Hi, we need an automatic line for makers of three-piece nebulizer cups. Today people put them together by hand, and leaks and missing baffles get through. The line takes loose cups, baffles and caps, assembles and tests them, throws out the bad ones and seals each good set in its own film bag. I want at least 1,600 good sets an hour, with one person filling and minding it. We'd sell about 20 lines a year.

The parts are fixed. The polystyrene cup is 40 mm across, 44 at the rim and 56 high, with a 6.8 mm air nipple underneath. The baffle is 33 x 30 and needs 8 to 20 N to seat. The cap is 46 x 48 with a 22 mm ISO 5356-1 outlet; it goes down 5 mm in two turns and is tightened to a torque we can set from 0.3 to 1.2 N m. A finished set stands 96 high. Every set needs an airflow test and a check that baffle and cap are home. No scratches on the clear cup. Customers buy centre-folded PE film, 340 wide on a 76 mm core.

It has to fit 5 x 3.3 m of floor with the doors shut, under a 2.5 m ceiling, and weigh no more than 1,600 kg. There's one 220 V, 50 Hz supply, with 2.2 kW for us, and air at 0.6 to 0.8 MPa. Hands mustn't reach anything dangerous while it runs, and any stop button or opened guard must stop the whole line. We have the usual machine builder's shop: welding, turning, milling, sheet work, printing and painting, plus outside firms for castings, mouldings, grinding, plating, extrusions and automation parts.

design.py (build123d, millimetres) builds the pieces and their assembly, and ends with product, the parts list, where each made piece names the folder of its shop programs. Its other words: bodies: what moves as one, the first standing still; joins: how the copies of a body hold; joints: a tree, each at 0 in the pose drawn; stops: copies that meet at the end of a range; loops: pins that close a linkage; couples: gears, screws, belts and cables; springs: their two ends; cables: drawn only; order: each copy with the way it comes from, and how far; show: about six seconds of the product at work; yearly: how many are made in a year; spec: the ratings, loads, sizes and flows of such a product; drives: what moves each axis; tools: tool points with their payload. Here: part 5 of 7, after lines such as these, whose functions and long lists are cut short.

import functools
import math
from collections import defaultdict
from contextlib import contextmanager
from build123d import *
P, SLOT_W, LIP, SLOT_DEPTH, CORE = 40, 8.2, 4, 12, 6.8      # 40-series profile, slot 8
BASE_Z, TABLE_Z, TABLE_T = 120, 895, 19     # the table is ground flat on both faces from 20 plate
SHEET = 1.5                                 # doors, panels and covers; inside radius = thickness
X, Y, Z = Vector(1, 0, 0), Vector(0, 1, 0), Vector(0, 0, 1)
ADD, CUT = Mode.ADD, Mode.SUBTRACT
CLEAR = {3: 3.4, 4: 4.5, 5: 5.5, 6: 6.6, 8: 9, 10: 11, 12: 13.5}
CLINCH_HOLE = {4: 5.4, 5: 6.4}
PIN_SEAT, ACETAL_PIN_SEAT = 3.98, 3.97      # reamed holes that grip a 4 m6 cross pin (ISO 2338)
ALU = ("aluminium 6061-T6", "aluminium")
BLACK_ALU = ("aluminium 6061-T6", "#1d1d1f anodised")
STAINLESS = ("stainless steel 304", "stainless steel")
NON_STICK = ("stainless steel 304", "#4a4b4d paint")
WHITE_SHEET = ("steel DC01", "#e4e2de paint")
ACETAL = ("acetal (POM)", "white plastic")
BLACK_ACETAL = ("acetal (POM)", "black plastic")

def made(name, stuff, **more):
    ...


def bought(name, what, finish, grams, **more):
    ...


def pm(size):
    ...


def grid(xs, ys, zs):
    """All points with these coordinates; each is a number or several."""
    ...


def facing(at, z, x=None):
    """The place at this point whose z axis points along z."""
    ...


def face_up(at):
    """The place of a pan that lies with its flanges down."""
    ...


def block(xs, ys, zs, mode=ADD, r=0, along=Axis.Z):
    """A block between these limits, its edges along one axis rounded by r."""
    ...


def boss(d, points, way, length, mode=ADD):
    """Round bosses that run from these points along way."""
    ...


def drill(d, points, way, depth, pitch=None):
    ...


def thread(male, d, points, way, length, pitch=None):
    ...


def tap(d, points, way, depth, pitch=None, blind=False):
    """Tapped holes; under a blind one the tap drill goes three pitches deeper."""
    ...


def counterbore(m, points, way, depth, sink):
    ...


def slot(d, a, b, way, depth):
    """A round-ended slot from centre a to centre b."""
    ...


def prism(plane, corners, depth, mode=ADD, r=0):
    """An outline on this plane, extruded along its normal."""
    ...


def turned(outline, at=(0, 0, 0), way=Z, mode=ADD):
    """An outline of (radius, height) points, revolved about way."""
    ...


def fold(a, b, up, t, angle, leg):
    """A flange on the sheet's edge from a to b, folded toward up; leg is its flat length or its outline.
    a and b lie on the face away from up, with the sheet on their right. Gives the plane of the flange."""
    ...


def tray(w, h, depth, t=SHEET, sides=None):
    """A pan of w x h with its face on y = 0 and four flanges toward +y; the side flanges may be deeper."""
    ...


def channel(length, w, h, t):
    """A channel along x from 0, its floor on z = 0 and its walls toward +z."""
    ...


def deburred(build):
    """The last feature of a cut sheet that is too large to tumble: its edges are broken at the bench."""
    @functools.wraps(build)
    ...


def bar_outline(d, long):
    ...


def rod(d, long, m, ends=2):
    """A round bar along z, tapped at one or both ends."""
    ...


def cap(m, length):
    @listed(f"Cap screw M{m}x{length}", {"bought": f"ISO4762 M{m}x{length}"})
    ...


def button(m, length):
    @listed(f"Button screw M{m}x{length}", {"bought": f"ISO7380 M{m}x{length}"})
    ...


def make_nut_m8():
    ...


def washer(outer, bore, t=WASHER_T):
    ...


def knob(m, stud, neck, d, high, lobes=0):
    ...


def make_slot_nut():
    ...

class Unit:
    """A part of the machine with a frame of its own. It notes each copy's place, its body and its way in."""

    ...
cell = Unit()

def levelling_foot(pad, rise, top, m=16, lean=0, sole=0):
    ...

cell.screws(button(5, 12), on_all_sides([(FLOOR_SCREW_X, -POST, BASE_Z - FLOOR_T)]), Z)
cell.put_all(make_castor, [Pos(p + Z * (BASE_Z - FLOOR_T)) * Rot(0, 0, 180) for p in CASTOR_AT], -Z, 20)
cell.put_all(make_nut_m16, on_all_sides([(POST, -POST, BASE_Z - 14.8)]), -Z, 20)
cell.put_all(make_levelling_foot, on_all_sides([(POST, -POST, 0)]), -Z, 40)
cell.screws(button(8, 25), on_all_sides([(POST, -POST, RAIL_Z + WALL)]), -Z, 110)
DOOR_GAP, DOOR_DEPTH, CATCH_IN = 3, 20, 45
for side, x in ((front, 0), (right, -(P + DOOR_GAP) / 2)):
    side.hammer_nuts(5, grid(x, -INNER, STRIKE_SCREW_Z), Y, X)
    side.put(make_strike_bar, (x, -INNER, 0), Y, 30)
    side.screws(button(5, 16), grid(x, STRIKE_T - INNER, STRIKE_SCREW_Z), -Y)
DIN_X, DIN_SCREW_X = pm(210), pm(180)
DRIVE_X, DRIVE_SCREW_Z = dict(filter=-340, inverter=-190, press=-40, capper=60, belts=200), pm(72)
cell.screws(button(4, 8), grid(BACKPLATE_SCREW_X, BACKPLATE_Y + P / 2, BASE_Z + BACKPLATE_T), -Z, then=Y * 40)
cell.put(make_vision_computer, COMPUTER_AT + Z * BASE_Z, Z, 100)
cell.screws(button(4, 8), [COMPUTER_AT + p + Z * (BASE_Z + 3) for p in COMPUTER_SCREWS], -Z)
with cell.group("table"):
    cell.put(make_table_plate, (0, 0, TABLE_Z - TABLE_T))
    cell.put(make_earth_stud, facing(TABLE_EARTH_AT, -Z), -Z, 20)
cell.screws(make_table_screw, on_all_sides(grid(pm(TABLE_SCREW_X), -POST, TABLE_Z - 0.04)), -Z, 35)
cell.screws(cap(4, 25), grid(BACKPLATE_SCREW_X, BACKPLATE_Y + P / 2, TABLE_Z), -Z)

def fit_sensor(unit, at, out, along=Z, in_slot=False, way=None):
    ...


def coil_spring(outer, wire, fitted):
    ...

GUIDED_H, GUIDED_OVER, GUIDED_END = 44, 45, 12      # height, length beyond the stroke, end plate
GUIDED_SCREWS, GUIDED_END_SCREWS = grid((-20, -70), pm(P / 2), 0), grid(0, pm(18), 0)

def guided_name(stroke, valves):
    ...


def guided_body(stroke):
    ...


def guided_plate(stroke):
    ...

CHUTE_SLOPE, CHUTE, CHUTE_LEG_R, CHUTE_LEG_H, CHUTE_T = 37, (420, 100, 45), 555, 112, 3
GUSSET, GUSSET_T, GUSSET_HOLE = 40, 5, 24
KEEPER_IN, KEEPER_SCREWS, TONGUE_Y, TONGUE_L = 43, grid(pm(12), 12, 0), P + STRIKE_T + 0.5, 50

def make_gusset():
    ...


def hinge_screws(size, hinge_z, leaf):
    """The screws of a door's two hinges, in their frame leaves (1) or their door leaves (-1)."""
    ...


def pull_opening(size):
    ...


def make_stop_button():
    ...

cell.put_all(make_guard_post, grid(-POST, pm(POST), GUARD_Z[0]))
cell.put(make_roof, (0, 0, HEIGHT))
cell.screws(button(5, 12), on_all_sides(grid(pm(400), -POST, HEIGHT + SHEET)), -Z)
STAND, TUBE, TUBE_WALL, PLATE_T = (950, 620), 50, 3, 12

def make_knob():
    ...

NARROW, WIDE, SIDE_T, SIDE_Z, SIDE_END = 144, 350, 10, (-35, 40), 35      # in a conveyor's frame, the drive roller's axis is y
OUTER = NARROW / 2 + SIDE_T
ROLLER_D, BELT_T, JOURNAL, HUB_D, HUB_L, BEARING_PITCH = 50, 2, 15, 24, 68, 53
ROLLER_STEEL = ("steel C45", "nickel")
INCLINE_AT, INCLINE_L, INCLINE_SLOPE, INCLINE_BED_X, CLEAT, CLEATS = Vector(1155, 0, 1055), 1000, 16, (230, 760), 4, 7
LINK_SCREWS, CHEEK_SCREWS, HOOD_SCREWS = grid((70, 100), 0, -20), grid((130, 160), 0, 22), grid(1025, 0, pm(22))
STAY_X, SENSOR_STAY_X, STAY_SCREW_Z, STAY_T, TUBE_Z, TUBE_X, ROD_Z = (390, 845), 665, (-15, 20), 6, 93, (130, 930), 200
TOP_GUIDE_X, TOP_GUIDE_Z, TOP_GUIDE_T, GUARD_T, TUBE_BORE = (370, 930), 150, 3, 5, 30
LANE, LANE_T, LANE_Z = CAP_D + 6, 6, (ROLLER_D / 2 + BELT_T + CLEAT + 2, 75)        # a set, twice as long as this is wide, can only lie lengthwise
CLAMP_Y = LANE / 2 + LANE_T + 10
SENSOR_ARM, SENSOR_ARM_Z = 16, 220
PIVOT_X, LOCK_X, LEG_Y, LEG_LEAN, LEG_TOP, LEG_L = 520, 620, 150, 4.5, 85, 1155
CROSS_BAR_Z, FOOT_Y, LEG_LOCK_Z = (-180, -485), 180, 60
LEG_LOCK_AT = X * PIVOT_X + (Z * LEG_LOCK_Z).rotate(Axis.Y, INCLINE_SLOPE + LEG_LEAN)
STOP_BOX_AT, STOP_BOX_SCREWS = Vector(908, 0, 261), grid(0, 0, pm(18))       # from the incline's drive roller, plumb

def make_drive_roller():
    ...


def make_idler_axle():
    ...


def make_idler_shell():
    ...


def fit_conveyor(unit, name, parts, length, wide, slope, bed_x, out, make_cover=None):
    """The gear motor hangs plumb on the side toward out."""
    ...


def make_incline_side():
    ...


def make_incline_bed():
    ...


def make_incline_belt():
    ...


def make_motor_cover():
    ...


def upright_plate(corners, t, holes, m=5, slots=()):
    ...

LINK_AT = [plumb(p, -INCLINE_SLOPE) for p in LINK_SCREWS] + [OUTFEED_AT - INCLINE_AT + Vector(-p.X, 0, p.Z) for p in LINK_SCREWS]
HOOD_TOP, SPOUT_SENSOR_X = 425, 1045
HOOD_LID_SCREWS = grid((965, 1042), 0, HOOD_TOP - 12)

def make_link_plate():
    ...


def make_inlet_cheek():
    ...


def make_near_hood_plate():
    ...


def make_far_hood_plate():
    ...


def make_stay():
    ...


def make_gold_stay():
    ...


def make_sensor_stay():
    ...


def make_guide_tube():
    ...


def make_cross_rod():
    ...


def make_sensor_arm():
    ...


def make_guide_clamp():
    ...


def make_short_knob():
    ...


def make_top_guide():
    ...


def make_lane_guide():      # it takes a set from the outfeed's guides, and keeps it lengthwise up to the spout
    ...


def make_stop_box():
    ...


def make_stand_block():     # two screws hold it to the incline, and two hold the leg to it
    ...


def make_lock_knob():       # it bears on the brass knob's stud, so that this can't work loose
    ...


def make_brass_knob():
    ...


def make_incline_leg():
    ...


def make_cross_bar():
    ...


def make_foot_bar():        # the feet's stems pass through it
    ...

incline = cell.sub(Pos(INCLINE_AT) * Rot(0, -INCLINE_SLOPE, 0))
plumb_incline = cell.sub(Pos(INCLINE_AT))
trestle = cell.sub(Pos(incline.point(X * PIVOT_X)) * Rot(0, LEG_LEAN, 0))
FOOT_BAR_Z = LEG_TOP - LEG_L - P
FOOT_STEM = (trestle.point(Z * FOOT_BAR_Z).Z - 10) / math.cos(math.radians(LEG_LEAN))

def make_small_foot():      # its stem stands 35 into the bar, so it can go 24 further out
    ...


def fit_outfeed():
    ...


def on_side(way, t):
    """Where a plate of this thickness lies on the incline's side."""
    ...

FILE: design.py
def fit_guides():
    for x in STAY_X:
        with incline.group(f"guide rod {x}"):
            incline.put(make_cross_rod, facing((x, -OUTER, ROD_Z), Y))
            for way in (Y, -Y):
                incline.put(make_guide_clamp, way * CLAMP_Y + Vector(x, 0, ROD_Z), way)
                incline.put(make_short_knob, way * CLAMP_Y + Vector(x, 0, ROD_Z + 22), Z, 25)
                incline.put(make_gold_stay if (x, way) == (STAY_X[0], -Y) else make_stay, on_side(way, STAY_T) + X * x, way)
                incline.screws(button(5, 16), way * (OUTER + STAY_T) + Vector(x, 0, ROD_Z), -way)
        for way in (Y, -Y):
            incline.screws(button(5, 14), [p + way * (OUTER + STAY_T) for p in grid(x, 0, STAY_SCREW_Z)], -way)
    for way in (Y, -Y):
        incline.put(make_guide_tube, Pos(way * (OUTER - 20) + Z * TUBE_Z) * Rot(180 * (way == Y), 0, 0), -X, 850)
        incline.screws(button(5, 12), [p + way * (OUTER + STAY_T) for p in grid(STAY_X, 0, TUBE_Z)], -way)
        incline.put(make_inlet_cheek, on_side(way, GUARD_T), Z, 150)
        incline.screws(button(5, 14), [p + way * (OUTER + GUARD_T) for p in CHEEK_SCREWS], -way)
        plumb_incline.put(make_far_hood_plate if way == Y else make_near_hood_plate, on_side(way, GUARD_T), way)
        incline.screws(button(5, 14), [p + way * (OUTER + GUARD_T) for p in HOOD_SCREWS], -way)
    incline.put(make_sensor_stay, on_side(-Y, STAY_T) + X * SENSOR_STAY_X, -Y)
    incline.put(make_sensor_arm, facing((SENSOR_STAY_X, -OUTER, SENSOR_ARM_Z), Y, X))
    incline.screws(button(5, 14), grid(SENSOR_STAY_X, -OUTER - STAY_T, (*STAY_SCREW_Z, SENSOR_ARM_Z)), Y)
    fit_sensor(incline, Vector(SENSOR_STAY_X, 0, SENSOR_ARM_Z - SENSOR_ARM / 2), -Z, X)      # it looks down, and counts the sets
    plumb_incline.put(make_stop_box, STOP_BOX_AT - Y * OUTER, -Y)
    plumb_incline.screws(button(5, 16), [STOP_BOX_AT + p - Y * (OUTER + 8) for p in STOP_BOX_SCREWS], Y, 75)
    plumb_incline.put(make_stop_button, STOP_BOX_AT + Vector(0, -OUTER - 31, 155))


def fit_lane():
    for way in (Y, -Y):
        for make, inner, t in ((make_lane_guide, LANE / 2, LANE_T), (make_top_guide, LANE / 2 - TOP_GUIDE_T, TOP_GUIDE_T)):
            incline.put(make, Y * min(way.Y * inner, way.Y * (inner + t)), X, 1150)
        incline.screws(button(5, 20), [p + way * (LANE / 2 - TOP_GUIDE_T) for p in grid(STAY_X, 0, TOP_GUIDE_Z)], way)


def fit_trestle():
    for way in (Y, -Y):
        incline.put(make_stand_block, on_side(way, LEG_Y - P / 2 - OUTER), way)
        incline.put(make_brass_knob, facing(X * LOCK_X + way * (LEG_Y - P / 2), way), way)
        incline.put(make_lock_knob, facing(Vector(LOCK_X, 0, -26) + way * (LEG_Y - P / 2 + OUTER) / 2, -Z), -Z, 30)
    with trestle.group("trestle", -Z, 200):
        trestle.put(make_foot_bar, facing((0, -FOOT_Y - P / 2, FOOT_BAR_Z + P / 2), Y, -X))
        for z in CROSS_BAR_Z:
            trestle.put(make_cross_bar, facing((0, P / 2 - LEG_Y, z), Y, X))
        for way, turn in ((Y, 180), (-Y, 0)):
            trestle.put(make_incline_leg, Pos(way * LEG_Y + Z * (LEG_TOP - LEG_L)) * Rot(0, 0, turn), way)
            trestle.screws(cap(8, 50), way * LEG_Y + Z * (FOOT_BAR_Z + SLOT_DEPTH), Z, 70)
            trestle.screws(cap(8, 50), [way * (LEG_Y + P / 2 - SLOT_DEPTH) + Z * z for z in CROSS_BAR_Z], -way, 70)
            seat = way * FOOT_Y + Z * FOOT_BAR_Z
            trestle.put(make_slot_nut, facing(seat, -Z, Y), way, 35)
            trestle.put(make_nut_m8, facing(seat, -Z), -Z, 20)
            trestle.put(make_small_foot, Pos(seat - Z * FOOT_STEM) * Rot(0, -LEG_LEAN, 0) * Pos(0, 0, -10), -Z, 60)
        knobs = [(CROSS_BAR_Z[1], Z, Y), (CROSS_BAR_Z[1], -Z, Y), (CROSS_BAR_Z[0], Z, Y), (CROSS_BAR_Z[0], Z, -Y)]
        for k, (z, up, way) in enumerate(knobs + [(CROSS_BAR_Z[1], Z, -Y), (FOOT_BAR_Z + P / 2, Z, Y)]):
            corner = trestle.sub(facing(way * (LEG_Y - P / 2) + Z * z + up * P / 2, up, -way))
            corner.hammer_nuts(6, [(0, 0, GUSSET_HOLE)], X, Z)
            corner.hammer_nuts(6, [(GUSSET_HOLE, 0, 0)], Z, X)
            corner.put(make_gusset, way=(X + Z).normalized(), travel=30)
            corner.screws(cap(6, 16), (GUSSET_T, 0, GUSSET_HOLE), -X, 45)
            if k < len(knobs):
                corner.put(make_knob, (GUSSET_HOLE, 0, GUSSET_T), Z, 45)
            else:
                corner.screws(cap(6, 16), (GUSSET_HOLE, 0, GUSSET_T), -Z, 45)
    for way in (Y, -Y):
        incline.screws(cap(8, 85), [p + way * (LEG_Y + P / 2 - SLOT_DEPTH) for p in (X * PIVOT_X, LEG_LOCK_AT)], -way, 100)
        incline.put(make_nut_m8, facing(LEG_LOCK_AT + way * OUTER, -way), -way, 60, Z * 250)


fit_outfeed()
with cell.group("incline", X, 200):
    fit_conveyor(incline, "incline belt", (make_incline_side, make_incline_bed, make_drive_roller, make_idler_axle, make_idler_shell, make_incline_belt),
                 INCLINE_L, NARROW, INCLINE_SLOPE, INCLINE_BED_X, -Y, make_motor_cover)
    fit_guides()
    fit_trestle()
plumb_incline.put(make_link_plate, Y * OUTER, Y)
plumb_incline.screws(cap(6, 16), [p + Y * (OUTER + STAY_T) for p in LINK_AT], -Y)
fit_lane()


# ================================================================ film bagger
BAGGER_X, BAGGER_TURN = 2480, 2.5
BAGGER_BASE, BAGGER_BASE_T, BAGGER_FEET = (pm(360), (680, 2200)), 30, grid(pm(290), (730, 2000), 0)
DECK_Z, CHEEK_X, CHEEK_T = BASE_Z + BAGGER_BASE_T, 225, 12
SPAN = CHEEK_X - CHEEK_T                    # half the room between the cheeks
TOE, KNEE, BROW, CROWN, FRONT_Y = Vector(0, 745, DECK_Z), Vector(0, 180, 1054), Vector(0, -25, 1725), Vector(0, 250, 1797), -70
HIP, NAPE, CHIN, THROAT = Vector(0, 480, 1150), Vector(0, 300, 1500), Vector(0, -52, 1078), Vector(0, FRONT_Y, 1124)
CHEEK_FOOT_Y, APRON_SCREW_S, HOOD_SCREW_S, CHIN_SCREW_S = (800, 930, 1060), (50, 300, 1000), (40, 245), (40, 200)
APRON, HOOD = Plane(TOE, X, X.cross(KNEE - TOE)), Plane(BROW, X, X.cross(CROWN - BROW))       # y runs along the cheeks' edge
BACK, NECK = Plane(NAPE, X, X.cross(HIP - NAPE)), Plane(CROWN, X, X.cross(NAPE - CROWN))
UNDERSIDE = Plane(KNEE, X, X.cross(CHIN - KNEE))
BACK_SCREW_S, NECK_SCREW_S = (45, 360), (40,)
BACK_DOOR, BACK_DOOR_S, BACK_HINGE_Z = (392, 230), 205, 70
BACK_DOOR_AT = facing(BACK.from_local_coords((0, BACK_DOOR_S, SHEET)), -BACK.y_dir, -X)        # it is hinged on the left cheek
BACK_HINGE_SCREWS = [Unit(BACK_DOOR_AT).point(p + Y * SHEET) for p in hinge_screws(BACK_DOOR, BACK_HINGE_Z, 1)]
CONSOLE, CONSOLE_Z, CONSOLE_SCREWS = (2 * (CHEEK_X + SHEET), 240, 160), 1245, grid(0, FRONT_Y + 9, (1150, 1255))
INSTRUMENT, INSTRUMENT_AT, INSTRUMENT_SCREWS = (68, 150, 55), grid(range(-168, 169, 84), 0, 35), grid(0, 0, pm(68))
CONTROLLER_AT = INSTRUMENT_AT[3]
SWITCHES_AT, SWITCHES_SCREWS, CONSOLE_STOP_AT = Vector(-5, 0, -76), grid(pm(27), 0, 0), Vector(75, 0, -80)
TIE_Z, TIE_T, TIE_H, FRONT_PLATE_SCREWS = (1392, 1468), 20, 46, grid(pm(145), 0, 1468)
REEL_AT, REEL_D, FILM_W, CORE_D, FILM_T, BAG_L = Vector(0, 55, 1615), 110, 340, 76, 0.3, 110
CONE_IN, CONE_OUT, CONE_HUB, CONE_SLOPE, CONE_TRAVEL, CONE_PIN = 6, 8, 28, 20, 15, 19       # from the core's end
THRUST_T, CONE_SPRING_D, CONE_SPRING_WIRE, CONE_SPRING_COILS, CONE_SPRING_FREE = 2, 26, 2, 4, 45
CONE_SPRING_L = SPAN - FILM_W / 2 - CONE_OUT - THRUST_T
GUIDE_SHAFT_AT, COLLAR_X, STEPPER_SCREWS = Vector(0, -5, 1700), pm(125), grid(0, pm(35), pm(35))
SPOUT_Y, SPOUT_Z, SPOUT_SLOPE, SPOUT_L, SPOUT_LEAD, SPOUT_H = 15, 1307, 15, 194, 97, 45      # lead: from its mouth to the bracket; the cleats clear it by 3 at full take-up
SPOUT_W, SPOUT_SCREWS = LANE + 5 + 2 * SHEET, grid(0, (SPOUT_Y - 15, SPOUT_Y + 15), 1262)
FORMER_W, FORMER_X, FORMER_Z = SPOUT_W + 2 * SHEET, (-205, 40), (1318, 1376)
INLET_Y, INLET_Z = [SPOUT_Y + y for y in pm(FORMER_W / 2 + 2)], (1282, FORMER_Z[1] + 4)
DRAW_D, DRAW_X, DRAW_SCREWS = 60, (-150, 30), grid(0, 0, pm(9))
DRAW_AT = {name: Vector(0, SPOUT_Y + y, 1333) for name, y in zip(("front draw roller", "rear draw roller"), pm(FORMER_W / 2 + FILM_T + DRAW_D / 2))}
PIVOT_L, PIVOT_GAP = 16, 3.5        # a shoulder screw turns in the cheek with 0.5 of end play, and holds its arm or flap this far inside
DRAW_ARM_T, LIFT_OFF = 6, 13        # degrees: a draw roller swings 13 off the former, so that its ply can be led down by hand
DRAW_HALF = SPAN - PIVOT_GAP - DRAW_ARM_T
# From a roller's axis, with y toward the film: its arms' pivot; from that pivot: the index plunger, and the pin that ends the swing.
ARM_PIVOT, PLUNGER_AT, ARM_PIN_AT, PLUNGER_PULL = Vector(0, -9, 67), Vector(0, 44, 6), Vector(0, 10, -32), 5
DRAW_ARMS = {name: Pos(at) * Rot(0, 0, turn) * Pos(ARM_PIVOT) for (name, at), turn in zip(DRAW_AT.items(), (0, 180))}
GUIDE_Z, GUIDE_DEPTH, FILM_GUIDE_Y = 1445, 22, ((-65, 2), (14, 310))       # the film goes down a slot of 12, too narrow for a hand
FLAP_PIVOT, FLAP_DEPTH, FLAP_SWING = Vector(0, -54, GUIDE_Z + 12), 20, 99.4       # the front guide opens until it leans on the tie bar
FINGER_HOLE_AT = Vector(140, -20, GUIDE_Z + GUIDE_DEPTH)
FLAP_KEEPER = facing((SPAN - 30, -21, GUIDE_Z + GUIDE_DEPTH - SHEET), Z, -Y)
GUARD_SWITCH, GUARD_SWITCH_SCREWS = (36, 13, 26), grid(pm(11), -6.5, 0)
FLAP_SWITCH = facing((SPAN, -18, GUIDE_Z + GUIDE_DEPTH - SHEET - 20), -X, -Y)
DOOR_SWITCH = facing(BACK.from_local_coords((SPAN, BACK_DOOR_S, SHEET - DOOR_DEPTH)), -X, -BACK.y_dir)
# The hot jaw slides in from the front and the cold one swings down from behind; they meet on the film's centre plane, SPOUT_Y.
SEAL_Z, PAD_T, BAR_T, RIB, INSULATOR_T = (1148, 1270), 26, 25, (3, 9), 8
SEAL_STROKE, SEAL_GAP = 40, 38      # the rib meets the pad 2 before the stroke ends; of 245 N the stripper takes 29, which leaves 0.16 MPa under the rib
SEAM_X, SEAM_Z, SEAL_HALF = -160, SEAL_Z[1] - 10, FILM_W / 2 + 2
JAW_X, JAW_Z = -39, 1246            # the cylinder pushes at the rib's centre of area
SEAL_SCREWS, HEATER_AT, THERMOCOUPLE_AT = grid((-120, 130), 0, SEAM_Z) + grid(SEAM_X, 0, 1172), Vector(90, 0, SEAM_Z), Vector(40, 0, SEAM_Z)
SLIDING_SCREW, SLIDING_HOLE = SEAL_SCREWS[1], 7.5   # the two screws at its corner locate the bar; hot, it is 1 longer at the far one
RIB_Y = SPOUT_Y - SEAL_GAP          # with the jaw open: the rib's tip, the bar's back, and the carrier's face
BAR_Y = RIB_Y - BAR_T
CARRIER_Y = BAR_Y - INSULATOR_T
STRIPPER_T, STRIPPER_SLOT, STRIPPER_BUSH_L, STRIPPER_PINS = 6, 9, 20, grid(pm(190), 0, SEAM_Z) + grid(-130, 0, 1190)        # it stands its own thickness ahead of the rib
STRIPPER_SPRING_D, STRIPPER_SPRING_WIRE, STRIPPER_SPRING_COILS, STRIPPER_SPRING_FREE, STRIPPER_SPRING_L = 12, 1, 8, 39, RIB_Y - CARRIER_Y
JAW_SEAT = Vector(JAW_X, CARRIER_Y - PLATE_T - GUIDED_END, JAW_Z - GUIDED_H / 2)
JAW_SHELF_Y, NOSE_Z = (JAW_SEAT.Y - SEAL_STROKE - GUIDED_OVER, JAW_SEAT.Y), JAW_SEAT.Z - PLATE_T
JAW_SHELF_SCREWS = grid(0, (JAW_SHELF_Y[0] + 15, JAW_SHELF_Y[1] - 15), NOSE_Z)

ANVIL_Y, ANVIL_HALF, ANVIL_ARM_T, ANVIL_PIVOT = SPOUT_Y + PAD_T, 178, 10, Vector(0, 65, 1272)       # the anvil's sizes are those with it shut
ANVIL_SCREWS = grid(0, ANVIL_Y + PLATE_T / 2, (1244, 1264))
ANVIL_SWING, ANVIL_STROKE, ANVIL_CYLINDER_L, ANVIL_CYLINDER_X, ANVIL_CYLINDER_SLOPE = 90, 80, 230, -196, 40
CRANK = (Z * -ANVIL_STROKE / math.sqrt(2)).rotate(Axis.X, ANVIL_CYLINDER_SLOPE - ANVIL_SWING / 2)       # 245 N hold the anvil shut with 9.8 N m; the jaw asks 6.4
PIVOT_COLLAR, PIVOT_JOURNAL, EYE_W, EYE_PLAY = 20, 7.96, 16, 0.5        # for the cylinder's rear eye, 8 x 16 to ISO 6432
ANVIL_CYLINDER_WAY = -Y.rotate(Axis.X, ANVIL_CYLINDER_SLOPE)
ANVIL_CYLINDER_AT = ANVIL_PIVOT + CRANK.rotate(Axis.X, ANVIL_SWING) - ANVIL_CYLINDER_WAY * ANVIL_CYLINDER_L
PIVOT_SPACER_L = SPAN + ANVIL_CYLINDER_X + EYE_W / 2 + EYE_PLAY
CHEEK = [(TOE.Y, TOE.Z), (1120, DECK_Z), (HIP.Y, HIP.Z), (NAPE.Y, NAPE.Z), (CROWN.Y, CROWN.Z), (BROW.Y, BROW.Z), (BROW.Y, 1560), (FRONT_Y, 1495),
         (FRONT_Y, NOSE_Z), (JAW_SHELF_Y[0], NOSE_Z), (JAW_SHELF_Y[0], 1180), (FRONT_Y, 1135),      # a nose inside the console carries the hot jaw
         (THROAT.Y, THROAT.Z), (CHIN.Y, CHIN.Z), (KNEE.Y, KNEE.Z)]
TUNNEL_X, TUNNEL_Z, TUNNEL_SCREWS = (740, 1250), (22, 117), grid((770, 1180), 0, 31)        # on the take-away; its mouth is 940 from the shut jaw
WING_AT, WING_L, WING_SCREWS = Vector(395, 0, 0), 670, grid(pm(250), 0, 31)
HOOD_TIE_SCREWS = grid(0, (-20, 50), 1497)
TAKEAWAY_AT, TAKEAWAY_L, TAKEAWAY_SLOPE, TAKEAWAY_BED_X = Vector(0, 1690, 950), 1705, 5.5, (220, 800, 1400)
TAKEAWAY_POST_AT, TAKEAWAY_SPACER_X, REAR_POST_H = Vector(90, 0, -12), (1300, 1560), 828
CABINET_Z, CABINET_LOCK, CABINET_SCREWS = (160, 890), Vector(0, 1130, 655), [Vector(0, 1055, 220), Vector(0, 665, 830)]
RACK_T, RACK_Z, RACK_DRIVE_X, RACK_SCREW_Z = 2, (760, 560, 340), (-120, 0, 120), (220, 850)
RACK_EARTH_AT, RACK_GLAND_AT, BASE_EARTH_AT = Vector(RACK_DRIVE_X[2], 0, RACK_Z[2]), Vector(-150, 0, 450), Vector(120, 1450, DECK_Z)
RACK_NUTS = grid(DIN_SCREW_X, 0, RACK_Z[:2]) + grid(RACK_DRIVE_X[:2], 0, [RACK_Z[2] + z for z in DRIVE_SCREW_Z]) + [RACK_EARTH_AT]
CABINET_LID_AT, CABINET_LID_L, CABINET_LID_SCREWS = Vector(0, 1130, CABINET_Z[1]), 880, grid(0, 12, pm(350))
AIR_INLET_AT, GAUGE_AT, GAUGE_SCREWS, VALVE_AT = Vector(0, 568, 677), Vector(0, 810, 330), grid(0, 30, pm(25)), Vector(0, 270, 1260)
BAGGER_GLANDS, REEL_GLAND_AT, GUIDE_GLAND_AT = grid(0, (-25, 15, 55), 1130), REEL_AT + Y * 130, Vector(-165, 280, GUIDE_Z)
VALVE_OUTLET_Y = (3, 27)            # either side of a jaw valve's inlet
DUMP_AT, TOE_GUSSET_Y, THUMB_SCREW_Z = Vector(0, 660, 560), 765, 565

bagger = cell.sub(Pos(BAGGER_X, 0, 0) * Rot(0, 0, BAGGER_TURN))
AWAY = Pos(TAKEAWAY_AT) * Rot(0, 0, -90) * Rot(0, -TAKEAWAY_SLOPE, 0)
SPACER_AT = [Unit(AWAY).point(X * x) for x in TAKEAWAY_SPACER_X]
REAR_AT = Unit(AWAY).point(TAKEAWAY_POST_AT)
REAR_POSTS = grid(pm(WIDE / 2 + SIDE_T + P / 2), REAR_AT.Y, DECK_Z)
POST_SHEET_SCREWS = grid(0, REAR_AT.Y, (260, *range(630, 831, 50)))
THUMB_SCREW_AT = Vector(0, REAR_AT.Y, THUMB_SCREW_Z)
LID_SHEET_SCREWS = [Unit(face_up(CABINET_LID_AT)).point(p) for p in CABINET_LID_SCREWS]


@made("Bagger base", ("mild steel S235", "#b9bab8 paint"))
def make_bagger_base():
    with BuildPart() as part:
        block(*BAGGER_BASE, (0, BAGGER_BASE_T), r=10)
        tap(16, [p + Z * BAGGER_BASE_T for p in BAGGER_FEET], -Z, BAGGER_BASE_T)
        drill(CLEAR[6], grid(pm(CHEEK_X - CHEEK_T / 2), CHEEK_FOOT_Y, 0), Z, BAGGER_BASE_T)
        drill(CLEAR[8], [p - Z * DECK_Z for p in REAR_POSTS], Z, BAGGER_BASE_T)
        tap(4, BASE_EARTH_AT - Z * BASE_Z, -Z, 10, blind=True)
        tap(6, grid(pm(CHEEK_X + GUSSET_HOLE), TOE_GUSSET_Y, BAGGER_BASE_T), -Z, 14, blind=True)
    return part.part


@bought("Bagger foot", "machine foot M16, pad 120 on a rubber sole", "stainless steel", 1300)
def make_bagger_foot():
    return levelling_foot(120, 36, DECK_Z - 2, sole=11)


def on_edge(plane, lengths, xs=pm(CHEEK_X - CHEEK_T / 2), out=0):
    return [plane.from_local_coords((x, s, out)) for x in xs for s in lengths]


GUIDE_PAN_SCREWS = grid(0, (FILM_GUIDE_Y[1][0] + 20, FILM_GUIDE_Y[1][1] - 20), GUIDE_Z + 12)


def cheek():
    prism(Plane.YZ, CHEEK, CHEEK_T)
    tap(6, grid(CHEEK_T / 2, CHEEK_FOOT_Y, DECK_Z), Z, 22, blind=True)
    for edge, lengths in ((APRON, APRON_SCREW_S), (UNDERSIDE, CHIN_SCREW_S), (HOOD, HOOD_SCREW_S), (BACK, BACK_SCREW_S), (NECK, NECK_SCREW_S)):
        tap(5, on_edge(edge, lengths, [CHEEK_T / 2]), -edge.z_dir, 12, blind=True)
    tap(6, grid(CHEEK_T / 2, FRONT_Y, TIE_Z), Y, 15, blind=True)
    tap(6, [p + X * CHEEK_T / 2 for p in JAW_SHELF_SCREWS], -Z, 20, blind=True)
    tap(5, CONSOLE_SCREWS + CABINET_SCREWS + [VALVE_AT], X, CHEEK_T)
    tap(6, (0, TOE_GUSSET_Y, DECK_Z + GUSSET_HOLE), X, CHEEK_T)
    drill(CLEAR[8], SPACER_AT + [GUIDE_SHAFT_AT, ANVIL_PIVOT], X, CHEEK_T)
    drill(CLEAR[5], GUIDE_PAN_SCREWS, X, CHEEK_T)
    drill(8, [FLAP_PIVOT] + [arm.position for arm in DRAW_ARMS.values()], X, CHEEK_T)


@made("Left cheek", ALU)
def make_left_cheek():
    with BuildPart() as part:
        cheek()
        block((0, CHEEK_T), INLET_Y, INLET_Z, CUT, 3, Axis.X)
        drill(HUB_D + 2, REEL_AT, X, CHEEK_T)
        tap(5, [REEL_AT + p for p in STEPPER_SCREWS] + SPOUT_SCREWS + HOOD_TIE_SCREWS, X, CHEEK_T)
        tap(5, [p + X * CHEEK_X for p in BACK_HINGE_SCREWS], -BACK.z_dir, 12, blind=True)
        tap(5, ANVIL_CYLINDER_AT, X, CHEEK_T)
        tap(16, BAGGER_GLANDS + [AIR_INLET_AT, REEL_GLAND_AT], X, CHEEK_T, 1.5)
    return part.part


@made("Right cheek", ALU)
def make_right_cheek():
    arms = [Unit(arm) for arm in DRAW_ARMS.values()]
    with BuildPart() as part:
        cheek()
        drill(CLEAR[8], REEL_AT, X, CHEEK_T)
        tap(5, [GAUGE_AT + p for p in GAUGE_SCREWS] + [DUMP_AT], X, CHEEK_T)
        drill(20, GAUGE_AT + Y * 85, X, CHEEK_T)
        drill(6, [arm.point(ARM_PIN_AT) for arm in arms], X, CHEEK_T)
        drill(5, [arm.point(PLUNGER_AT.rotate(Axis.X, -turn)) for arm in arms for turn in (0, LIFT_OFF)], X, 7)
        tap(4, [Unit(seat).point(p) - X * SPAN for seat in (FLAP_SWITCH, DOOR_SWITCH) for p in GUARD_SWITCH_SCREWS], X, CHEEK_T)
    return part.part


@made("Apron", ("stainless steel 304", "#4f514b paint"))
@deburred
def make_apron():
    with BuildPart() as part:
        block(pm(CHEEK_X), (4, round((KNEE - TOE).length)), (0, 2))
        drill(CLEAR[5], grid(pm(CHEEK_X - CHEEK_T / 2), APRON_SCREW_S, 0), Z, 2)
    return part.part


@made("Chin cover", ("stainless steel 304", "#4f514b paint"))
@deburred
def make_chin_cover():      # it shuts the head from below, between apron and console
    long = round((CHIN - KNEE).length)
    with BuildPart() as part:
        block(pm(CHEEK_X), (2, long), (0, SHEET))
        fold((CHEEK_X, long, SHEET), (-CHEEK_X, long, SHEET), -Z, SHEET, (CHIN - KNEE).get_angle(THROAT - CHIN), round((THROAT - CHIN).length) - 1)
        drill(CLEAR[5], grid(pm(CHEEK_X - CHEEK_T / 2), CHIN_SCREW_S, 0), Z, SHEET)
    return part.part


@made("Bagger hood", ("stainless steel 304", "#6d6d69 paint"))
@deburred
def make_bagger_hood():
    with BuildPart() as part:
        block(pm(CHEEK_X), (-14, round((CROWN - BROW).length)), (0, SHEET))
        fold((-CHEEK_X, -14, SHEET), (CHEEK_X, -14, SHEET), -Z, SHEET, 90, 10)
        drill(CLEAR[5], grid(pm(CHEEK_X - CHEEK_T / 2), HOOD_SCREW_S, 0), Z, SHEET)
    return part.part


@made("Back cover", ("stainless steel 304", "#6d6d69 paint"))
@deburred
def make_back_cover():      # it shuts the head from behind, down to the tunnel
    turn = BACK.z_dir.get_angle(NECK.z_dir)
    knee, long, notch = 2 * SHEET * math.tan(math.radians(turn / 2)), round((HIP - NAPE).length), WIDE / 2 + SIDE_T + 2 * SHEET
    with BuildPart() as part:
        block(pm(CHEEK_X), (knee, long), (0, SHEET))
        block(pm(notch), (long - 45, long), (0, SHEET), CUT)
        fold((CHEEK_X, knee, 0), (-CHEEK_X, knee, 0), Z, SHEET, turn, round((CROWN - NAPE).length) - 4)
        block(pm(BACK_DOOR[0] / 2 + DOOR_GAP + 1), [BACK_DOOR_S + s for s in pm(BACK_DOOR[1] / 2 + DOOR_GAP)], (0, SHEET), CUT, 2)
        drill(CLEAR[5], grid(pm(CHEEK_X - CHEEK_T / 2), BACK_SCREW_S, 0) + [BACK.to_local_coords(p) for p in BACK_HINGE_SCREWS], Z, SHEET)
        drill(CLEAR[5], [BACK.to_local_coords(p) for p in on_edge(NECK, NECK_SCREW_S)], Z.rotate(Axis.X, -turn), SHEET)
    return part.part


BACK_KEEPER = facing((SHEET - BACK_DOOR[0] / 2, 0, 0), -X, Z)


@made("Back door", ("stainless steel 304", "#6d6d69 paint"))
@deburred
def make_back_door():       # through it the rear ply is threaded and the jaws are cleared
    with BuildPart() as part:
        tray(*BACK_DOOR, DOOR_DEPTH)
        drill(CLEAR[5], hinge_screws(BACK_DOOR, BACK_HINGE_Z, -1), Y, SHEET)
        drill(CLEAR[4], [Unit(BACK_KEEPER).point(p) for p in KEEPER_SCREWS], -X, SHEET)
        pull_opening(BACK_DOOR)
    return part.part


@bought("Guard switch", "coded safety switch 24 V with holding magnet, two channels", "black plastic", 40)
def make_guard_switch():    # the keeper lies on its face y = 0
    long, thick, high = GUARD_SWITCH
    with BuildPart() as part:
        block(pm(long / 2), (-thick, 0), (0, high), r=2)
        counterbore(4, [p + Z * high for p in GUARD_SWITCH_SCREWS], -Z, high, 10)
    return part.part


def fit_guard_switch(at):
    seat = bagger.sub(at)
    name = seat.put(make_guard_switch, travel=30)
    seat.screws(cap(4, 25), [p + Z * (GUARD_SWITCH[2] - 10) for p in GUARD_SWITCH_SCREWS], -Z, 40)
    return name


@made("Exit tunnel", WHITE_SHEET)
@deburred
def make_exit_tunnel():
    half, top = WIDE / 2 + SIDE_T + SHEET, TUNNEL_Z[1]
    with BuildPart() as part:
        block(TUNNEL_X, pm(half - 2 * SHEET), (top - SHEET, top))
        for xs, y in ((TUNNEL_X[::-1], half - 2 * SHEET), (TUNNEL_X, 2 * SHEET - half)):
            fold(*grid(xs, y, top), -Z, SHEET, 90, top - TUNNEL_Z[0] - 2 * SHEET)
        for way in (Y, -Y):
            drill(CLEAR[5], [p - way * half for p in TUNNEL_SCREWS], way, SHEET)
    return part.part


@made("Belt wing", WHITE_SHEET)
@deburred
def make_belt_wing():       # it keeps the bags on the belt behind the tunnel
    with BuildPart() as part:
        block(pm(WING_L / 2), (0, SHEET), (TUNNEL_Z[0], 48))
        fold((WING_L / 2, 0, 48), (-WING_L / 2, 0, 48), Y, SHEET, 70, 55)
        drill(CLEAR[5], WING_SCREWS, Y, SHEET)
    return part.part


def from_bagger(p):
    """A point of the bagger, in the incline's plumb frame."""
    return bagger.point(p) - INCLINE_AT


@made("Hood lid", ("stainless steel 304", "#96948e paint"))
def make_hood_lid():        # it roofs the spout, and ties the incline's head to the bagger
    y, low, skew = OUTER - 2 * SHEET, HOOD_TOP - SHEET, math.radians(BAGGER_TURN)
    far = [BAGGER_X - INCLINE_AT.X - (CHEEK_X + 2 * SHEET) / math.cos(skew) - v * math.tan(skew) for v in pm(y)]
    with BuildPart() as part:
        prism(Plane.XY.offset(low), [(950, -y), (far[0], -y), (far[1], y), (950, y)], SHEET)
        for xs, edge in (((1060, 950), y), ((950, 1060), -y)):
            fold(*grid(xs, edge, HOOD_TOP), -Z, SHEET, 90, 19)
        fold((far[1], y, low), (far[0], -y, low), Z, SHEET, 90, 26)
        for way in (Y, -Y):
            drill(CLINCH_HOLE[5], [p - way * OUTER for p in HOOD_LID_SCREWS], way, SHEET)
        drill(CLINCH_HOLE[5], (SPOUT_SENSOR_X, 0, low), Z, SHEET)
        drill(CLEAR[8], [from_bagger(p - X * CHEEK_X) for p in HOOD_TIE_SCREWS], bagger.way(-X), SHEET)
    return part.part


@made("Console", ("stainless steel 304", "#c3c1bb paint"))
@deburred
def make_console():
    with BuildPart() as part:
        tray(*CONSOLE, sides=CONSOLE[2] + 18)
        for p in INSTRUMENT_AT:
            block((p.X - 28, p.X + 28), (0, SHEET), (p.Z - 60, p.Z + 60), CUT, 2, Axis.Y)
        drill(CLEAR[4], [p + s for p in INSTRUMENT_AT for s in INSTRUMENT_SCREWS] + [SWITCHES_AT + s for s in SWITCHES_SCREWS], Y, SHEET)
        drill(30, SWITCHES_AT, Y, SHEET)
        drill(22.5, CONSOLE_STOP_AT, Y, SHEET)
        drill(CLEAR[5], [p + Vector(-CONSOLE[0] / 2, CONSOLE[2] - FRONT_Y, -CONSOLE_Z) for p in CONSOLE_SCREWS], X, CONSOLE[0])
    return part.part


def instrument():
    """Its case, with a seam under the name strip, the display, and two rows of keys."""
    block(pm(INSTRUMENT[0] / 2), (-9, 0), pm(INSTRUMENT[1] / 2), r=3, along=Axis.Y)
    block(pm(27.5), (0, INSTRUMENT[2]), pm(59.5), r=2, along=Axis.Y)
    block(pm(INSTRUMENT[0] / 2), (-9, -8.2), (52, 54), CUT)
    block(pm(27), (-9, -8), (22, 46), CUT)
    for p in grid((-20, 0, 20), 0, (-38, -55)):
        block((p.X - 7, p.X + 7), (-11, -9), (p.Z - 5, p.Z + 5), r=2, along=Axis.Y)
    tap(4, INSTRUMENT_SCREWS, -Y, 8)


@bought("Instrument", "panel instrument 68 x 150 (timer or counter), 24 V 3 W", "#1c2027 plastic", 240)
def make_instrument():
    with BuildPart() as part:
        instrument()
        boss(22, (0, -9, -6), -Y, 12)
    return part.part


@bought("Temperature controller", "PID temperature controller 68 x 150, 24 V 3 W, type K input, relay drive and alarm contact", "#1c2027 plastic", 240)
def make_temperature_controller():
    with BuildPart() as part:
        instrument()
        block(pm(27), (-9, -8), (-2, 17), CUT)      # the set value
        boss(5, grid((-20, 0, 20), -9, -16), -Y, 1.5)       # lamps
    return part.part


@bought("Switch block", "rocker switch block, two switches 230 V 10 A, with pilot lamp", "#24262b plastic", 60)
def make_switch_block():
    with BuildPart() as part:
        block(pm(34), (-9, 0), pm(24), r=6, along=Axis.Y)
        boss(29, (0, 0, 0), Y, 30)
        turned([(0, 0), (9, 0), (9, 5), (5.5, 5), (5.5, 10), (3, 13), (0, 13)], (38, 0, -25), -Y)
        for x in pm(12):
            prism(Plane.YZ.offset(x - 8), [(-9, -15), (-9, 15), (-16, 15), (-11, 0), (-11, -15)], 16)
        tap(4, SWITCHES_SCREWS, -Y, 8)
    return part.part


@made("Tie bar", ALU)
def make_tie_bar():
    with BuildPart() as part:
        block(pm(CHEEK_X + 2), (-TIE_T, 0), pm(TIE_H / 2))
        drill(CLEAR[6], grid(pm(CHEEK_X - CHEEK_T / 2), 0, 0), -Y, TIE_T)
        tap(8, [Vector(p.X, -TIE_T, 0) for p in FRONT_PLATE_SCREWS], Y, TIE_T)
    return part.part


@made("Black tie bar", BLACK_ALU, folder="tie_bar")
def make_black_tie_bar():
    return make_tie_bar()


@made("Front plate", ("stainless steel 304", "#a5a39b paint"))
@deburred
def make_front_plate():
    return upright_plate([(-175, 1368), (175, 1368), (175, 1497), (-175, 1497)], 3, FRONT_PLATE_SCREWS, 8)


@bought("Film reel", "centre-folded PE film 340 wide on a 76 core", "#f1f1f1 plastic", 1500, prop=True)
def make_film_reel():
    with BuildPart() as part:
        boss(REEL_D, X * -FILM_W / 2, X, FILM_W)
        end = (FILM_GUIDE_Y[0][1] + 1 - REEL_AT.Y, GUIDE_Z + GUIDE_DEPTH + 4 - REEL_AT.Z)
        prism(Plane.YZ.offset(-FILM_W / 2), [(-REEL_D / 2 - 0.4, 0), end, (end[0] + 1, end[1]), (0.6 - REEL_D / 2, 0)], FILM_W)
        drill(CORE_D, X * -FILM_W / 2, X, FILM_W)
    return part.part


@made("Core plug", BLACK_ACETAL)
def make_core_plug():       # a cone that centres and grips the reel's core; z = 0 is the core's end
    tip, rim = (CORE_D / 2 + z * math.tan(math.radians(CONE_SLOPE)) for z in (-CONE_IN, CONE_OUT - 2))
    with BuildPart() as part:
        turned([(JOURNAL / 2, -CONE_IN), (tip, -CONE_IN), (rim, CONE_OUT - 2), (rim, CONE_OUT), (10.5, CONE_OUT), (10.5, CONE_HUB), (JOURNAL / 2, CONE_HUB)])
        drill(4, (10.5, 0, CONE_PIN), -X, 21)
    return part.part


REEL_SHAFT, REEL_GRUB_X = (-CHEEK_X - 82, CONE_IN - FILM_W / 2), -CHEEK_X - 74.5


@made("Reel shaft", ("stainless steel 303", "stainless steel"))
def make_reel_shaft():
    long, grub = REEL_SHAFT[1] - REEL_SHAFT[0], REEL_GRUB_X - REEL_SHAFT[0]
    with BuildPart() as part:
        turned(bar_outline(JOURNAL, long))      # drawn bar, h9
        slot(7, (JOURNAL / 2, -5, grub), (JOURNAL / 2, 5, grub), -X, 1)        # a flat for the set screw
        drill(PIN_SEAT, (JOURNAL / 2, 0, long - CONE_IN - CONE_PIN), -X, JOURNAL)
    return part.part


@made("Tail pin", ("stainless steel 303", "stainless steel"))
def make_tail_pin():        # the sprung cone turns and slides on it, and its head keeps the cone while no reel is in
    r, neck = JOURNAL / 2 - 0.05, SPAN - FILM_W / 2 + CONE_IN + 3
    with BuildPart() as part:
        turned([(0, 0), (r - 0.5, 0), (r, 0.5), (r, neck), (10, neck), (10, neck + 4), (9, neck + 5), (0, neck + 5)])
        tap(8, (0, 0, 0), Z, 20, blind=True)
    return part.part


@bought("Thrust washer", "PTFE-faced steel thrust washer 21.5 x 34 x 2", "steel", 8)
def make_thrust_washer():
    return washer(34, 21.5, THRUST_T)


@made("Cone spring", ("stainless steel 304", "stainless steel"))
def make_cone_spring():     # 30 N on the core; a reel pushed 15 against it swings out past the other cone, without a tool
    return coil_spring(CONE_SPRING_D, CONE_SPRING_WIRE, CONE_SPRING_L)


@bought("Reel knob", "star knob 50 with stud M8 x 30", "black plastic", 45)
def make_reel_knob():
    return knob(8, 30, 5, 50, 20, 5)


STEPPER = "closed-loop stepper motor 86 flange with hollow shaft 15, 24 V 4 A"


@bought("Reel motor", STEPPER, "#23252b paint", 2100)
def make_reel_motor():
    with BuildPart() as part:
        block((-68, 0), pm(43), pm(43), r=9, along=Axis.X)
        drill(HUB_D + 0.1, (0, 0, 0), -X, 68)
        counterbore(5, [p - X * 68 for p in STEPPER_SCREWS], X, 68, 60)
    return part.part


@bought("Reel motor hub", STEPPER, "#23252b paint", 170)
def make_reel_motor_hub():
    with BuildPart() as part:
        boss(HUB_D, (0, 0, 0), -X, 80)
        drill(JOURNAL, (0, 0, 0), -X, 80)
        tap(5, (REEL_GRUB_X + CHEEK_X, 0, HUB_D / 2), -Z, 5.5)
    return part.part


@made("Guide shaft", ("stainless steel 303", "stainless steel"))
def make_guide_shaft():
    return rod(16, 2 * SPAN, 8)


@made("Film collar", ACETAL)
def make_film_collar():
    with BuildPart() as part:
        turned([(8.125, -35), (19, -35), (20, -34), (20, 34), (19, 35), (8.125, 35)])
        tap(6, (20, 0, 0), -X, 14)
    return part.part


FLAP_AT = Pos(0, sum(FILM_GUIDE_Y[0]) / 2, GUIDE_Z + GUIDE_DEPTH) * Rot(-90, 0, 0)
GUIDE_PAN_AT = Pos(0, sum(FILM_GUIDE_Y[1]) / 2, GUIDE_Z) * Rot(90, 0, 0)


@made("Front film guide", STAINLESS)
@deburred
def make_front_film_guide():    # a flap: with it open, a hand parts the plies round the former, and reaches the rollers' plungers
    (near, far), half, own = FILM_GUIDE_Y[0], SPAN - PIVOT_GAP, Unit(FLAP_AT.inverse())
    with BuildPart() as part:
        tray(2 * half, far - near, FLAP_DEPTH)
        for way in (X, -X):
            drill(CLEAR[6], own.point(FLAP_PIVOT - way * half), way, SHEET)
        drill(CLEAR[4], [own.sub(FLAP_KEEPER).point(p) for p in KEEPER_SCREWS], -Y, SHEET)
        drill(20, own.point(FINGER_HOLE_AT), Y, SHEET)
    return part.part


@made("Rear film guide", STAINLESS)
@deburred
def make_rear_film_guide():
    (near, far), own = FILM_GUIDE_Y[1], Unit(GUIDE_PAN_AT.inverse())
    with BuildPart() as part:
        tray(2 * SPAN, far - near, GUIDE_DEPTH)
        for way in (X, -X):
            drill(CLINCH_HOLE[5], [own.point(p - way * SPAN) for p in GUIDE_PAN_SCREWS], way, SHEET)
        drill(16.5, own.point(GUIDE_GLAND_AT), Y, SHEET)
    return part.part


@made("Spout", NON_STICK)
def make_spout():           # PTFE-coated; it carries the lane on between the film's plies
    with BuildPart() as part:
        channel(SPOUT_L, SPOUT_W, SPOUT_H, SHEET)
    return part.part


@made("Former", NON_STICK)
def make_former():          # PTFE-coated; it parts the plies over the spout, and the draw rollers press them on its walls
    with BuildPart() as part:
        channel(FORMER_X[1] - FORMER_X[0], FORMER_W, FORMER_Z[1] - FORMER_Z[0], SHEET)
    return part.part


@made("Spout bracket", NON_STICK)
def make_spout_bracket():
    with BuildPart() as part:
        block((-CHUTE_T, 0), (SPOUT_Y - 25, SPOUT_Y + 25), (1250, SPOUT_Z))
        fold((0, SPOUT_Y + 25, SPOUT_Z), (0, SPOUT_Y - 25, SPOUT_Z), -X, CHUTE_T, 90 - SPOUT_SLOPE, 40)
        drill(CLEAR[5], SPOUT_SCREWS, -X, CHUTE_T)
    return part.part


DRAW_ROLLER = "drum motor 50 with encoder, 24 V 20 W, 100 rpm, lagged to 62 with silicone sponge"


@bought("Draw axle", DRAW_ROLLER, "zinc steel", 1150)
def make_draw_axle():
    with BuildPart() as part:
        boss(17, X * -DRAW_HALF, X, 2 * DRAW_HALF)
        boss(42, X * 30, X, 130)        # motor and gears
        for way in (X, -X):
            boss(30, way * DRAW_HALF, -way, 18)
            tap(5, [p + way * DRAW_HALF for p in DRAW_SCREWS], -way, 12)
    return part.part


@bought("Draw roller", DRAW_ROLLER, "#b5482c plastic", 900)
def make_draw_roller():     # its sponge is drawn as the former presses it, by 1 and with 25 N
    with BuildPart() as part:
        boss(50, X * (20 - DRAW_HALF), X, 2 * DRAW_HALF - 40)
        boss(DRAW_D, X * DRAW_X[0], X, DRAW_X[1] - DRAW_X[0])
        drill(46, X * (34 - DRAW_HALF), X, 2 * DRAW_HALF - 68)
        drill(17.1, X * -DRAW_HALF, X, 2 * DRAW_HALF)
    return part.part


@made("Draw arm", ALU)
def make_draw_arm():        # two carry a draw roller; the origin is their pivot
    ends = [ARM_PIN_AT.rotate(Axis.X, turn) for turn in (0.4, LIFT_OFF - 0.4)]
    with BuildPart() as part:
        prism(Plane.YZ, [(-11, 18), (-11, -5), (-4, -37), (-6, -85), (24, -85), (28, -20), (56, -6), (56, 18)], DRAW_ARM_T, r=5)
        tap(6, (0, 0, 0), X, DRAW_ARM_T)
        tap(10, PLUNGER_AT, X, DRAW_ARM_T, 1)
        drill(CLEAR[5], [p - ARM_PIVOT for p in DRAW_SCREWS], X, DRAW_ARM_T)
        slot(6.5, *ends, X, DRAW_ARM_T)
    return part.part


PLUNGER = "index plunger M10 x 1 with spring-loaded pin 5"


@bought("Index plunger", PLUNGER, "blackened steel", 12)
def make_index_plunger():   # z = 0 is the cheek's face
    with BuildPart() as part:
        boss(10, Z * 0.5, Z, 17)
        with BuildSketch(Plane.XY.offset(17.5)):
            RegularPolygon(6, 6, major_radius=False)
        extrude(amount=5)
        drill(5, (0, 0, 0), Z, 23)
        drill(7, Z * 4, Z, 12)
        thread(True, 10, Z * 0.5, Z, 17, 1)
    return part.part


@bought("Index pin", PLUNGER, "black plastic", 9)
def make_index_pin():       # it holds the roller on the film, or off it
    with BuildPart() as part:
        turned([(0, -4.5), (2, -4.5), (2.47, -4), (2.47, 5), (3.45, 5), (3.45, 16 - PLUNGER_PULL), (2.47, 16 - PLUNGER_PULL), (2.47, 22.5), (6, 22.5), (6, 31), (10.5, 33),
                (10.5, 37), (7, 39.5), (0, 39.5)])
    return part.part


def seal_outline(y, deep, across, down):
    """The L of the seal, with legs of these widths: across the film above the set, and down its open edge."""
    block(pm(SEAL_HALF), (y, y + deep), [SEAM_Z + z for z in pm(across / 2)])
    block([SEAM_X + x for x in pm(down / 2)], (y, y + deep), (SEAL_Z[0], SEAM_Z))


@made("Seal anvil", ALU)
def make_seal_anvil():      # the cold jaw; swung up, it is 89 over the belt, and the bag leaves under it
    leg, low, top = SEAM_X + 12, SEAM_Z - 24, SEAM_Z + 14
    with BuildPart() as part:
        prism(Plane.XZ.offset(-ANVIL_Y - PLATE_T), [(SEAM_X - 12, 1160), (leg, 1160), (leg, low), (ANVIL_HALF, low), (ANVIL_HALF, top), (-ANVIL_HALF, top),
                                                    (-ANVIL_HALF, low - 10)], PLATE_T, r=2)
        drill(CLEAR[5], [p + Y * ANVIL_Y for p in SEAL_SCREWS], Y, PLATE_T)
        for way in (X, -X):
            tap(6, [p - way * ANVIL_HALF for p in ANVIL_SCREWS], way, 15, blind=True)
    return part.part


@made("Anvil arm", ALU)
def make_anvil_arm():
    with BuildPart() as part:
        prism(Plane.YZ, [(38, 1288), (38, 1234), (48, 1204), (72, 1204), (81, 1258), (81, 1288)], ANVIL_ARM_T, r=8)
        drill(20, ANVIL_PIVOT, X, ANVIL_ARM_T)
        drill(CLEAR[6], ANVIL_SCREWS, X, ANVIL_ARM_T)
        tap(8, ANVIL_PIVOT + CRANK, X, ANVIL_ARM_T)
    return part.part


@bought("Anvil bush", "sintered bronze bush 16 x 20 x 35", "bronze", 27)
def make_anvil_bush():
    return washer(20, 16.06, 35)


ANVIL_CYLINDER = f"round air cylinder ISO 6432, bore 25, stroke {ANVIL_STROKE}, 0.7 MPa, with rod eye, pilot check valves and two reed switches 24 V"
ANVIL_PORT_Z, ANVIL_REED_Z = (22, 148), (42, 122)
ANVIL_ELBOW_L = 16      # the front port's swivel elbow points at the pivot, so that its tube makes one wide bow to the valve
ANVIL_ELBOW_AT = Vector(0, -28, ANVIL_PORT_Z[1] - ANVIL_ELBOW_L)


@bought("Anvil cylinder", ANVIL_CYLINDER, "stainless steel", 330)
def make_anvil_cylinder():
    with BuildPart() as part:
        block(pm(EYE_W / 2), pm(11), (-10, 14), r=8, along=Axis.X)
        turned([(0, 12), (15, 12), (15, 30), (13.5, 30), (13.5, 140), (15, 140), (15, 156), (11, 156), (11, 178), (0, 178)])
        boss(14, grid(0, -13, ANVIL_PORT_Z), -Y, 22)
        boss(11, ANVIL_ELBOW_AT, Z, ANVIL_ELBOW_L)
        for z in ANVIL_REED_Z:
            block(pm(3), (13, 18), (z - 10, z + 10))
        drill(25, Z * 30, Z, ANVIL_STROKE + 25)
        drill(10.1, Z * 178, -Z, 50)
        drill(8.02, X * -EYE_W / 2, X, EYE_W)
    return part.part


@bought("Anvil rod", ANVIL_CYLINDER, "steel", 190)
def make_anvil_rod():
    eye = Z * ANVIL_CYLINDER_L
    with BuildPart() as part:
        boss(24.9, Z * 30, Z, 25)
        boss(10, Z * 30, Z, 160)
        turned([(0, 182), (9, 182), (9, 194), (6.5, 194), (6.5, 220), (0, 220)])
        boss(28, eye - X * 7, X, 14)
        drill(10.02, eye - X * 7, X, 14)
    return part.part


@made("Pivot spacer", ROLLER_STEEL)
def make_pivot_spacer():    # the anvil cylinder swings on its journal, and its collar, screwed tight to the cheek, takes the moment
    r, rim, long = PIVOT_JOURNAL / 2, PIVOT_COLLAR / 2, PIVOT_SPACER_L
    collar = long - EYE_W - 2 * EYE_PLAY
    with BuildPart() as part:
        turned([(0, 0), (rim - 0.5, 0), (rim, 0.5), (rim, collar - 0.5), (rim - 0.5, collar), (r, collar), (r, long - 0.3), (r - 0.3, long), (0, long)])
        drill(5.3, (0, 0, 0), Z, long)
    return part.part


@bought("Seal pad", "L-sealer counter bar with silicone pad, 344 x 122", "#b5482c plastic", 560)
def make_seal_pad():
    with BuildPart() as part:
        seal_outline(SPOUT_Y, PAD_T, 20, 24)
        tap(5, [p + Y * ANVIL_Y for p in SEAL_SCREWS], -Y, 12)
    return part.part


@bought("Seal bar", "L-sealer bar, PTFE-coated, with 3 mm sealing rib and cross knife, heater 230 V 400 W, sensor pocket M6, thermostat and thermal fuse", "aluminium", 400)
def make_seal_bar():
    with BuildPart() as part:
        seal_outline(BAR_Y, BAR_T - RIB[1], 20, 24)
        seal_outline(RIB_Y - RIB[1], RIB[1], RIB[0], RIB[0])
        boss(9, HEATER_AT + Y * BAR_Y, -Y, 24)      # the heater's ceramic lead-out
        tap(5, [p + Y * BAR_Y for p in SEAL_SCREWS], Y, 12)
        tap(6, THERMOCOUPLE_AT + Y * BAR_Y, Y, 12)
    return part.part

@bought("Thermocouple", "screw-in thermocouple type K, M6, 400 C", "stainless steel", 15)
def make_thermocouple():
    with BuildPart() as part:
        boss(6, (0, 0, 0), -Z, 10)
        with BuildSketch():
            RegularPolygon(4, 6, major_radius=False)
        extrude(amount=26)
        boss(5, (0, 0, 0), Z, 34)
        thread(True, 6, (0, 0, 0), -Z, 10)
    return part.part


@bought("Bar insulator", "steatite ceramic spacer 16 x 5.5 x 8", "#e8e2d0 plastic", 4)
def make_bar_insulator():   # the hot bar touches nothing else
    return washer(16, 5.5, INSULATOR_T)


@made("Stripper", ALU)
def make_stripper():        # it stays cold, gathers the film and clamps it on the pad on both sides of the seam; only then does the rib come through its slot
    low, under, top, half, wide = SEAL_Z[0] - 2, SEAM_Z - 17, SEAM_Z + 18, STRIPPER_SLOT / 2, 200
    with BuildPart() as part:
        prism(Plane.XZ.offset(-RIB_Y - STRIPPER_T), [(SEAM_X - 13, low), (SEAM_X + 20, low), (SEAM_X + 40, 1180), (SEAM_X + 40, under), (wide, under), (wide, top),
                                                     (-wide, top), (-wide, under), (SEAM_X - 13, under - 18)], STRIPPER_T, r=3)
        block(pm(SEAL_HALF + 3), (RIB_Y, RIB_Y + STRIPPER_T), (SEAM_Z - half, SEAM_Z + half), CUT)
        block((SEAM_X - half, SEAM_X + half), (RIB_Y, RIB_Y + STRIPPER_T), (low, SEAM_Z), CUT)
        drill(CLEAR[4], [p + Y * RIB_Y for p in STRIPPER_PINS], Y, STRIPPER_T)
    return part.part


@made("Stripper pin", ("stainless steel 303", "stainless steel"))
def make_stripper_pin():    # drawn bar, h9; a washer on its tail keeps it in its bush
    return rod(8, STRIPPER_SPRING_L + STRIPPER_BUSH_L, 4)


@bought("Stripper bush", "sintered bronze bush 8 x 12 x 20", "bronze", 8)
def make_stripper_bush():
    return washer(12, 8.05, STRIPPER_BUSH_L)


@made("Stripper spring", ("stainless steel 304", "stainless steel"))
def make_stripper_spring():     # 5 N at rest, and 10 with the rib on the pad
    return coil_spring(STRIPPER_SPRING_D, STRIPPER_SPRING_WIRE, STRIPPER_SPRING_L)


JAW_SCREWS = [Vector(JAW_X + p.Y, CARRIER_Y, JAW_Z) for p in GUIDED_END_SCREWS]


@made("Jaw carrier", ALU)
def make_jaw_carrier():
    leg, low, top, wide = (SEAM_X - 15, SEAM_X + 15), JAW_SEAT.Z - 4, SEAM_Z + 14, 202
    with BuildPart() as part:
        prism(Plane.XZ.offset(-CARRIER_Y), [(leg[0], 1160), (leg[1], 1160), (SEAM_X + 43, 1178), (SEAM_X + 43, low), (145, low), (wide, low + 25), (wide, top),
                                            (-wide, top), (-wide, low + 25), (leg[0], low)], PLATE_T, r=5)
        drill(CLEAR[5], [p + Y * CARRIER_Y for p in SEAL_SCREWS if p is not SLIDING_SCREW], -Y, PLATE_T)
        drill(SLIDING_HOLE, SLIDING_SCREW + Y * CARRIER_Y, -Y, PLATE_T)
        drill(CLEAR[6], JAW_SCREWS, -Y, PLATE_T)
        drill(12, [p + Y * CARRIER_Y for p in STRIPPER_PINS], -Y, PLATE_T)
        drill(14, [p + Y * CARRIER_Y for p in (HEATER_AT, THERMOCOUPLE_AT)], -Y, PLATE_T)
    return part.part


@made("Jaw shelf", ALU)
def make_jaw_shelf():
    with BuildPart() as part:
        block(pm(CHEEK_X - 0.5), JAW_SHELF_Y, (NOSE_Z, JAW_SEAT.Z))
        tap(6, [JAW_SEAT + Vector(p.Y, p.X, 0) for p in GUIDED_SCREWS], -Z, PLATE_T)
        drill(CLEAR[6], [p + X * x for p in JAW_SHELF_SCREWS for x in pm(CHEEK_X - CHEEK_T / 2)], Z, PLATE_T)
    return part.part


@bought("Seal cylinder", guided_name(SEAL_STROKE, "flow valves"), "aluminium", 1050)
def make_seal_cylinder():
    return guided_body(SEAL_STROKE)


@bought("Seal cylinder plate", guided_name(SEAL_STROKE, "flow valves"), "steel", 580)
def make_seal_cylinder_plate():
    return guided_plate(SEAL_STROKE)


@bought("Jaw valve", "two-pressure 5/2 solenoid valve 24 V 2 W, 0.7 MPa", "#3a3a38 plastic", 210)
def make_jaw_valve():       # each jaw closes at low pressure, the hot one with 49 N; full pressure comes only if its reed switch sees it within 4 of its place, else it opens again
    with BuildPart() as part:
        block((-18, 0), (-30, 65), pm(14), r=2, along=Axis.X)
        drill(CLEAR[5], (0, 0, 0), -X, 18)
    return part.part


@bought("Dump valve", "lockable soft-start and dump valve G1/4, 24 V 2 W, 1 MPa, with silencer", "#3a3a38 plastic", 290)
def make_dump_valve():
    with BuildPart() as part:
        block((-18, 0), (-12, 12), pm(12), r=2, along=Axis.X)
        block((-36, 0), (10, 50), pm(30), r=3)
        block((-30, -6), (50, 80), (0, 26), r=2)        # coil
        boss(16, (-18, 50, -16), Y, 28)                 # silencer
        drill(CLEAR[5], (0, 0, 0), -X, 18)
    return part.part


@bought("Air inlet", "brass air coupling M16 x 1.5", "brass", 90)
def make_air_inlet():
    with BuildPart() as part:
        turned([(4, -CHEEK_T), (8, -CHEEK_T), (8, 0), (24, 0), (24, 18), (10, 24), (10, 32), (4, 32)])
        thread(True, 16, (0, 0, 0), -Z, CHEEK_T, 1.5)
    return part.part


REGULATOR = "air regulator G1/4, 1 MPa, with gauge 100"


@bought("Regulator", REGULATOR, "#1d1d1f paint", 650)
def make_regulator():
    with BuildPart() as part:
        block((0, 6), (10, 50), pm(35))
        block((0, 80), (10, 50), pm(14))
        turned([(0, -12), (55, -12), (55, 22), (47, 22), (47, 14), (0, 14)], (65, 0, 0), -Y)
        boss(22, (65, 30, 0), X, 62)
        drill(CLEAR[5], GAUGE_SCREWS, X, 6)
    return part.part


@bought("Gauge dial", REGULATOR, "#ececea plastic", 40)
def make_gauge_dial():
    with BuildPart() as part:
        boss(94, (65, -14, 0), -Y, 4)
    return part.part
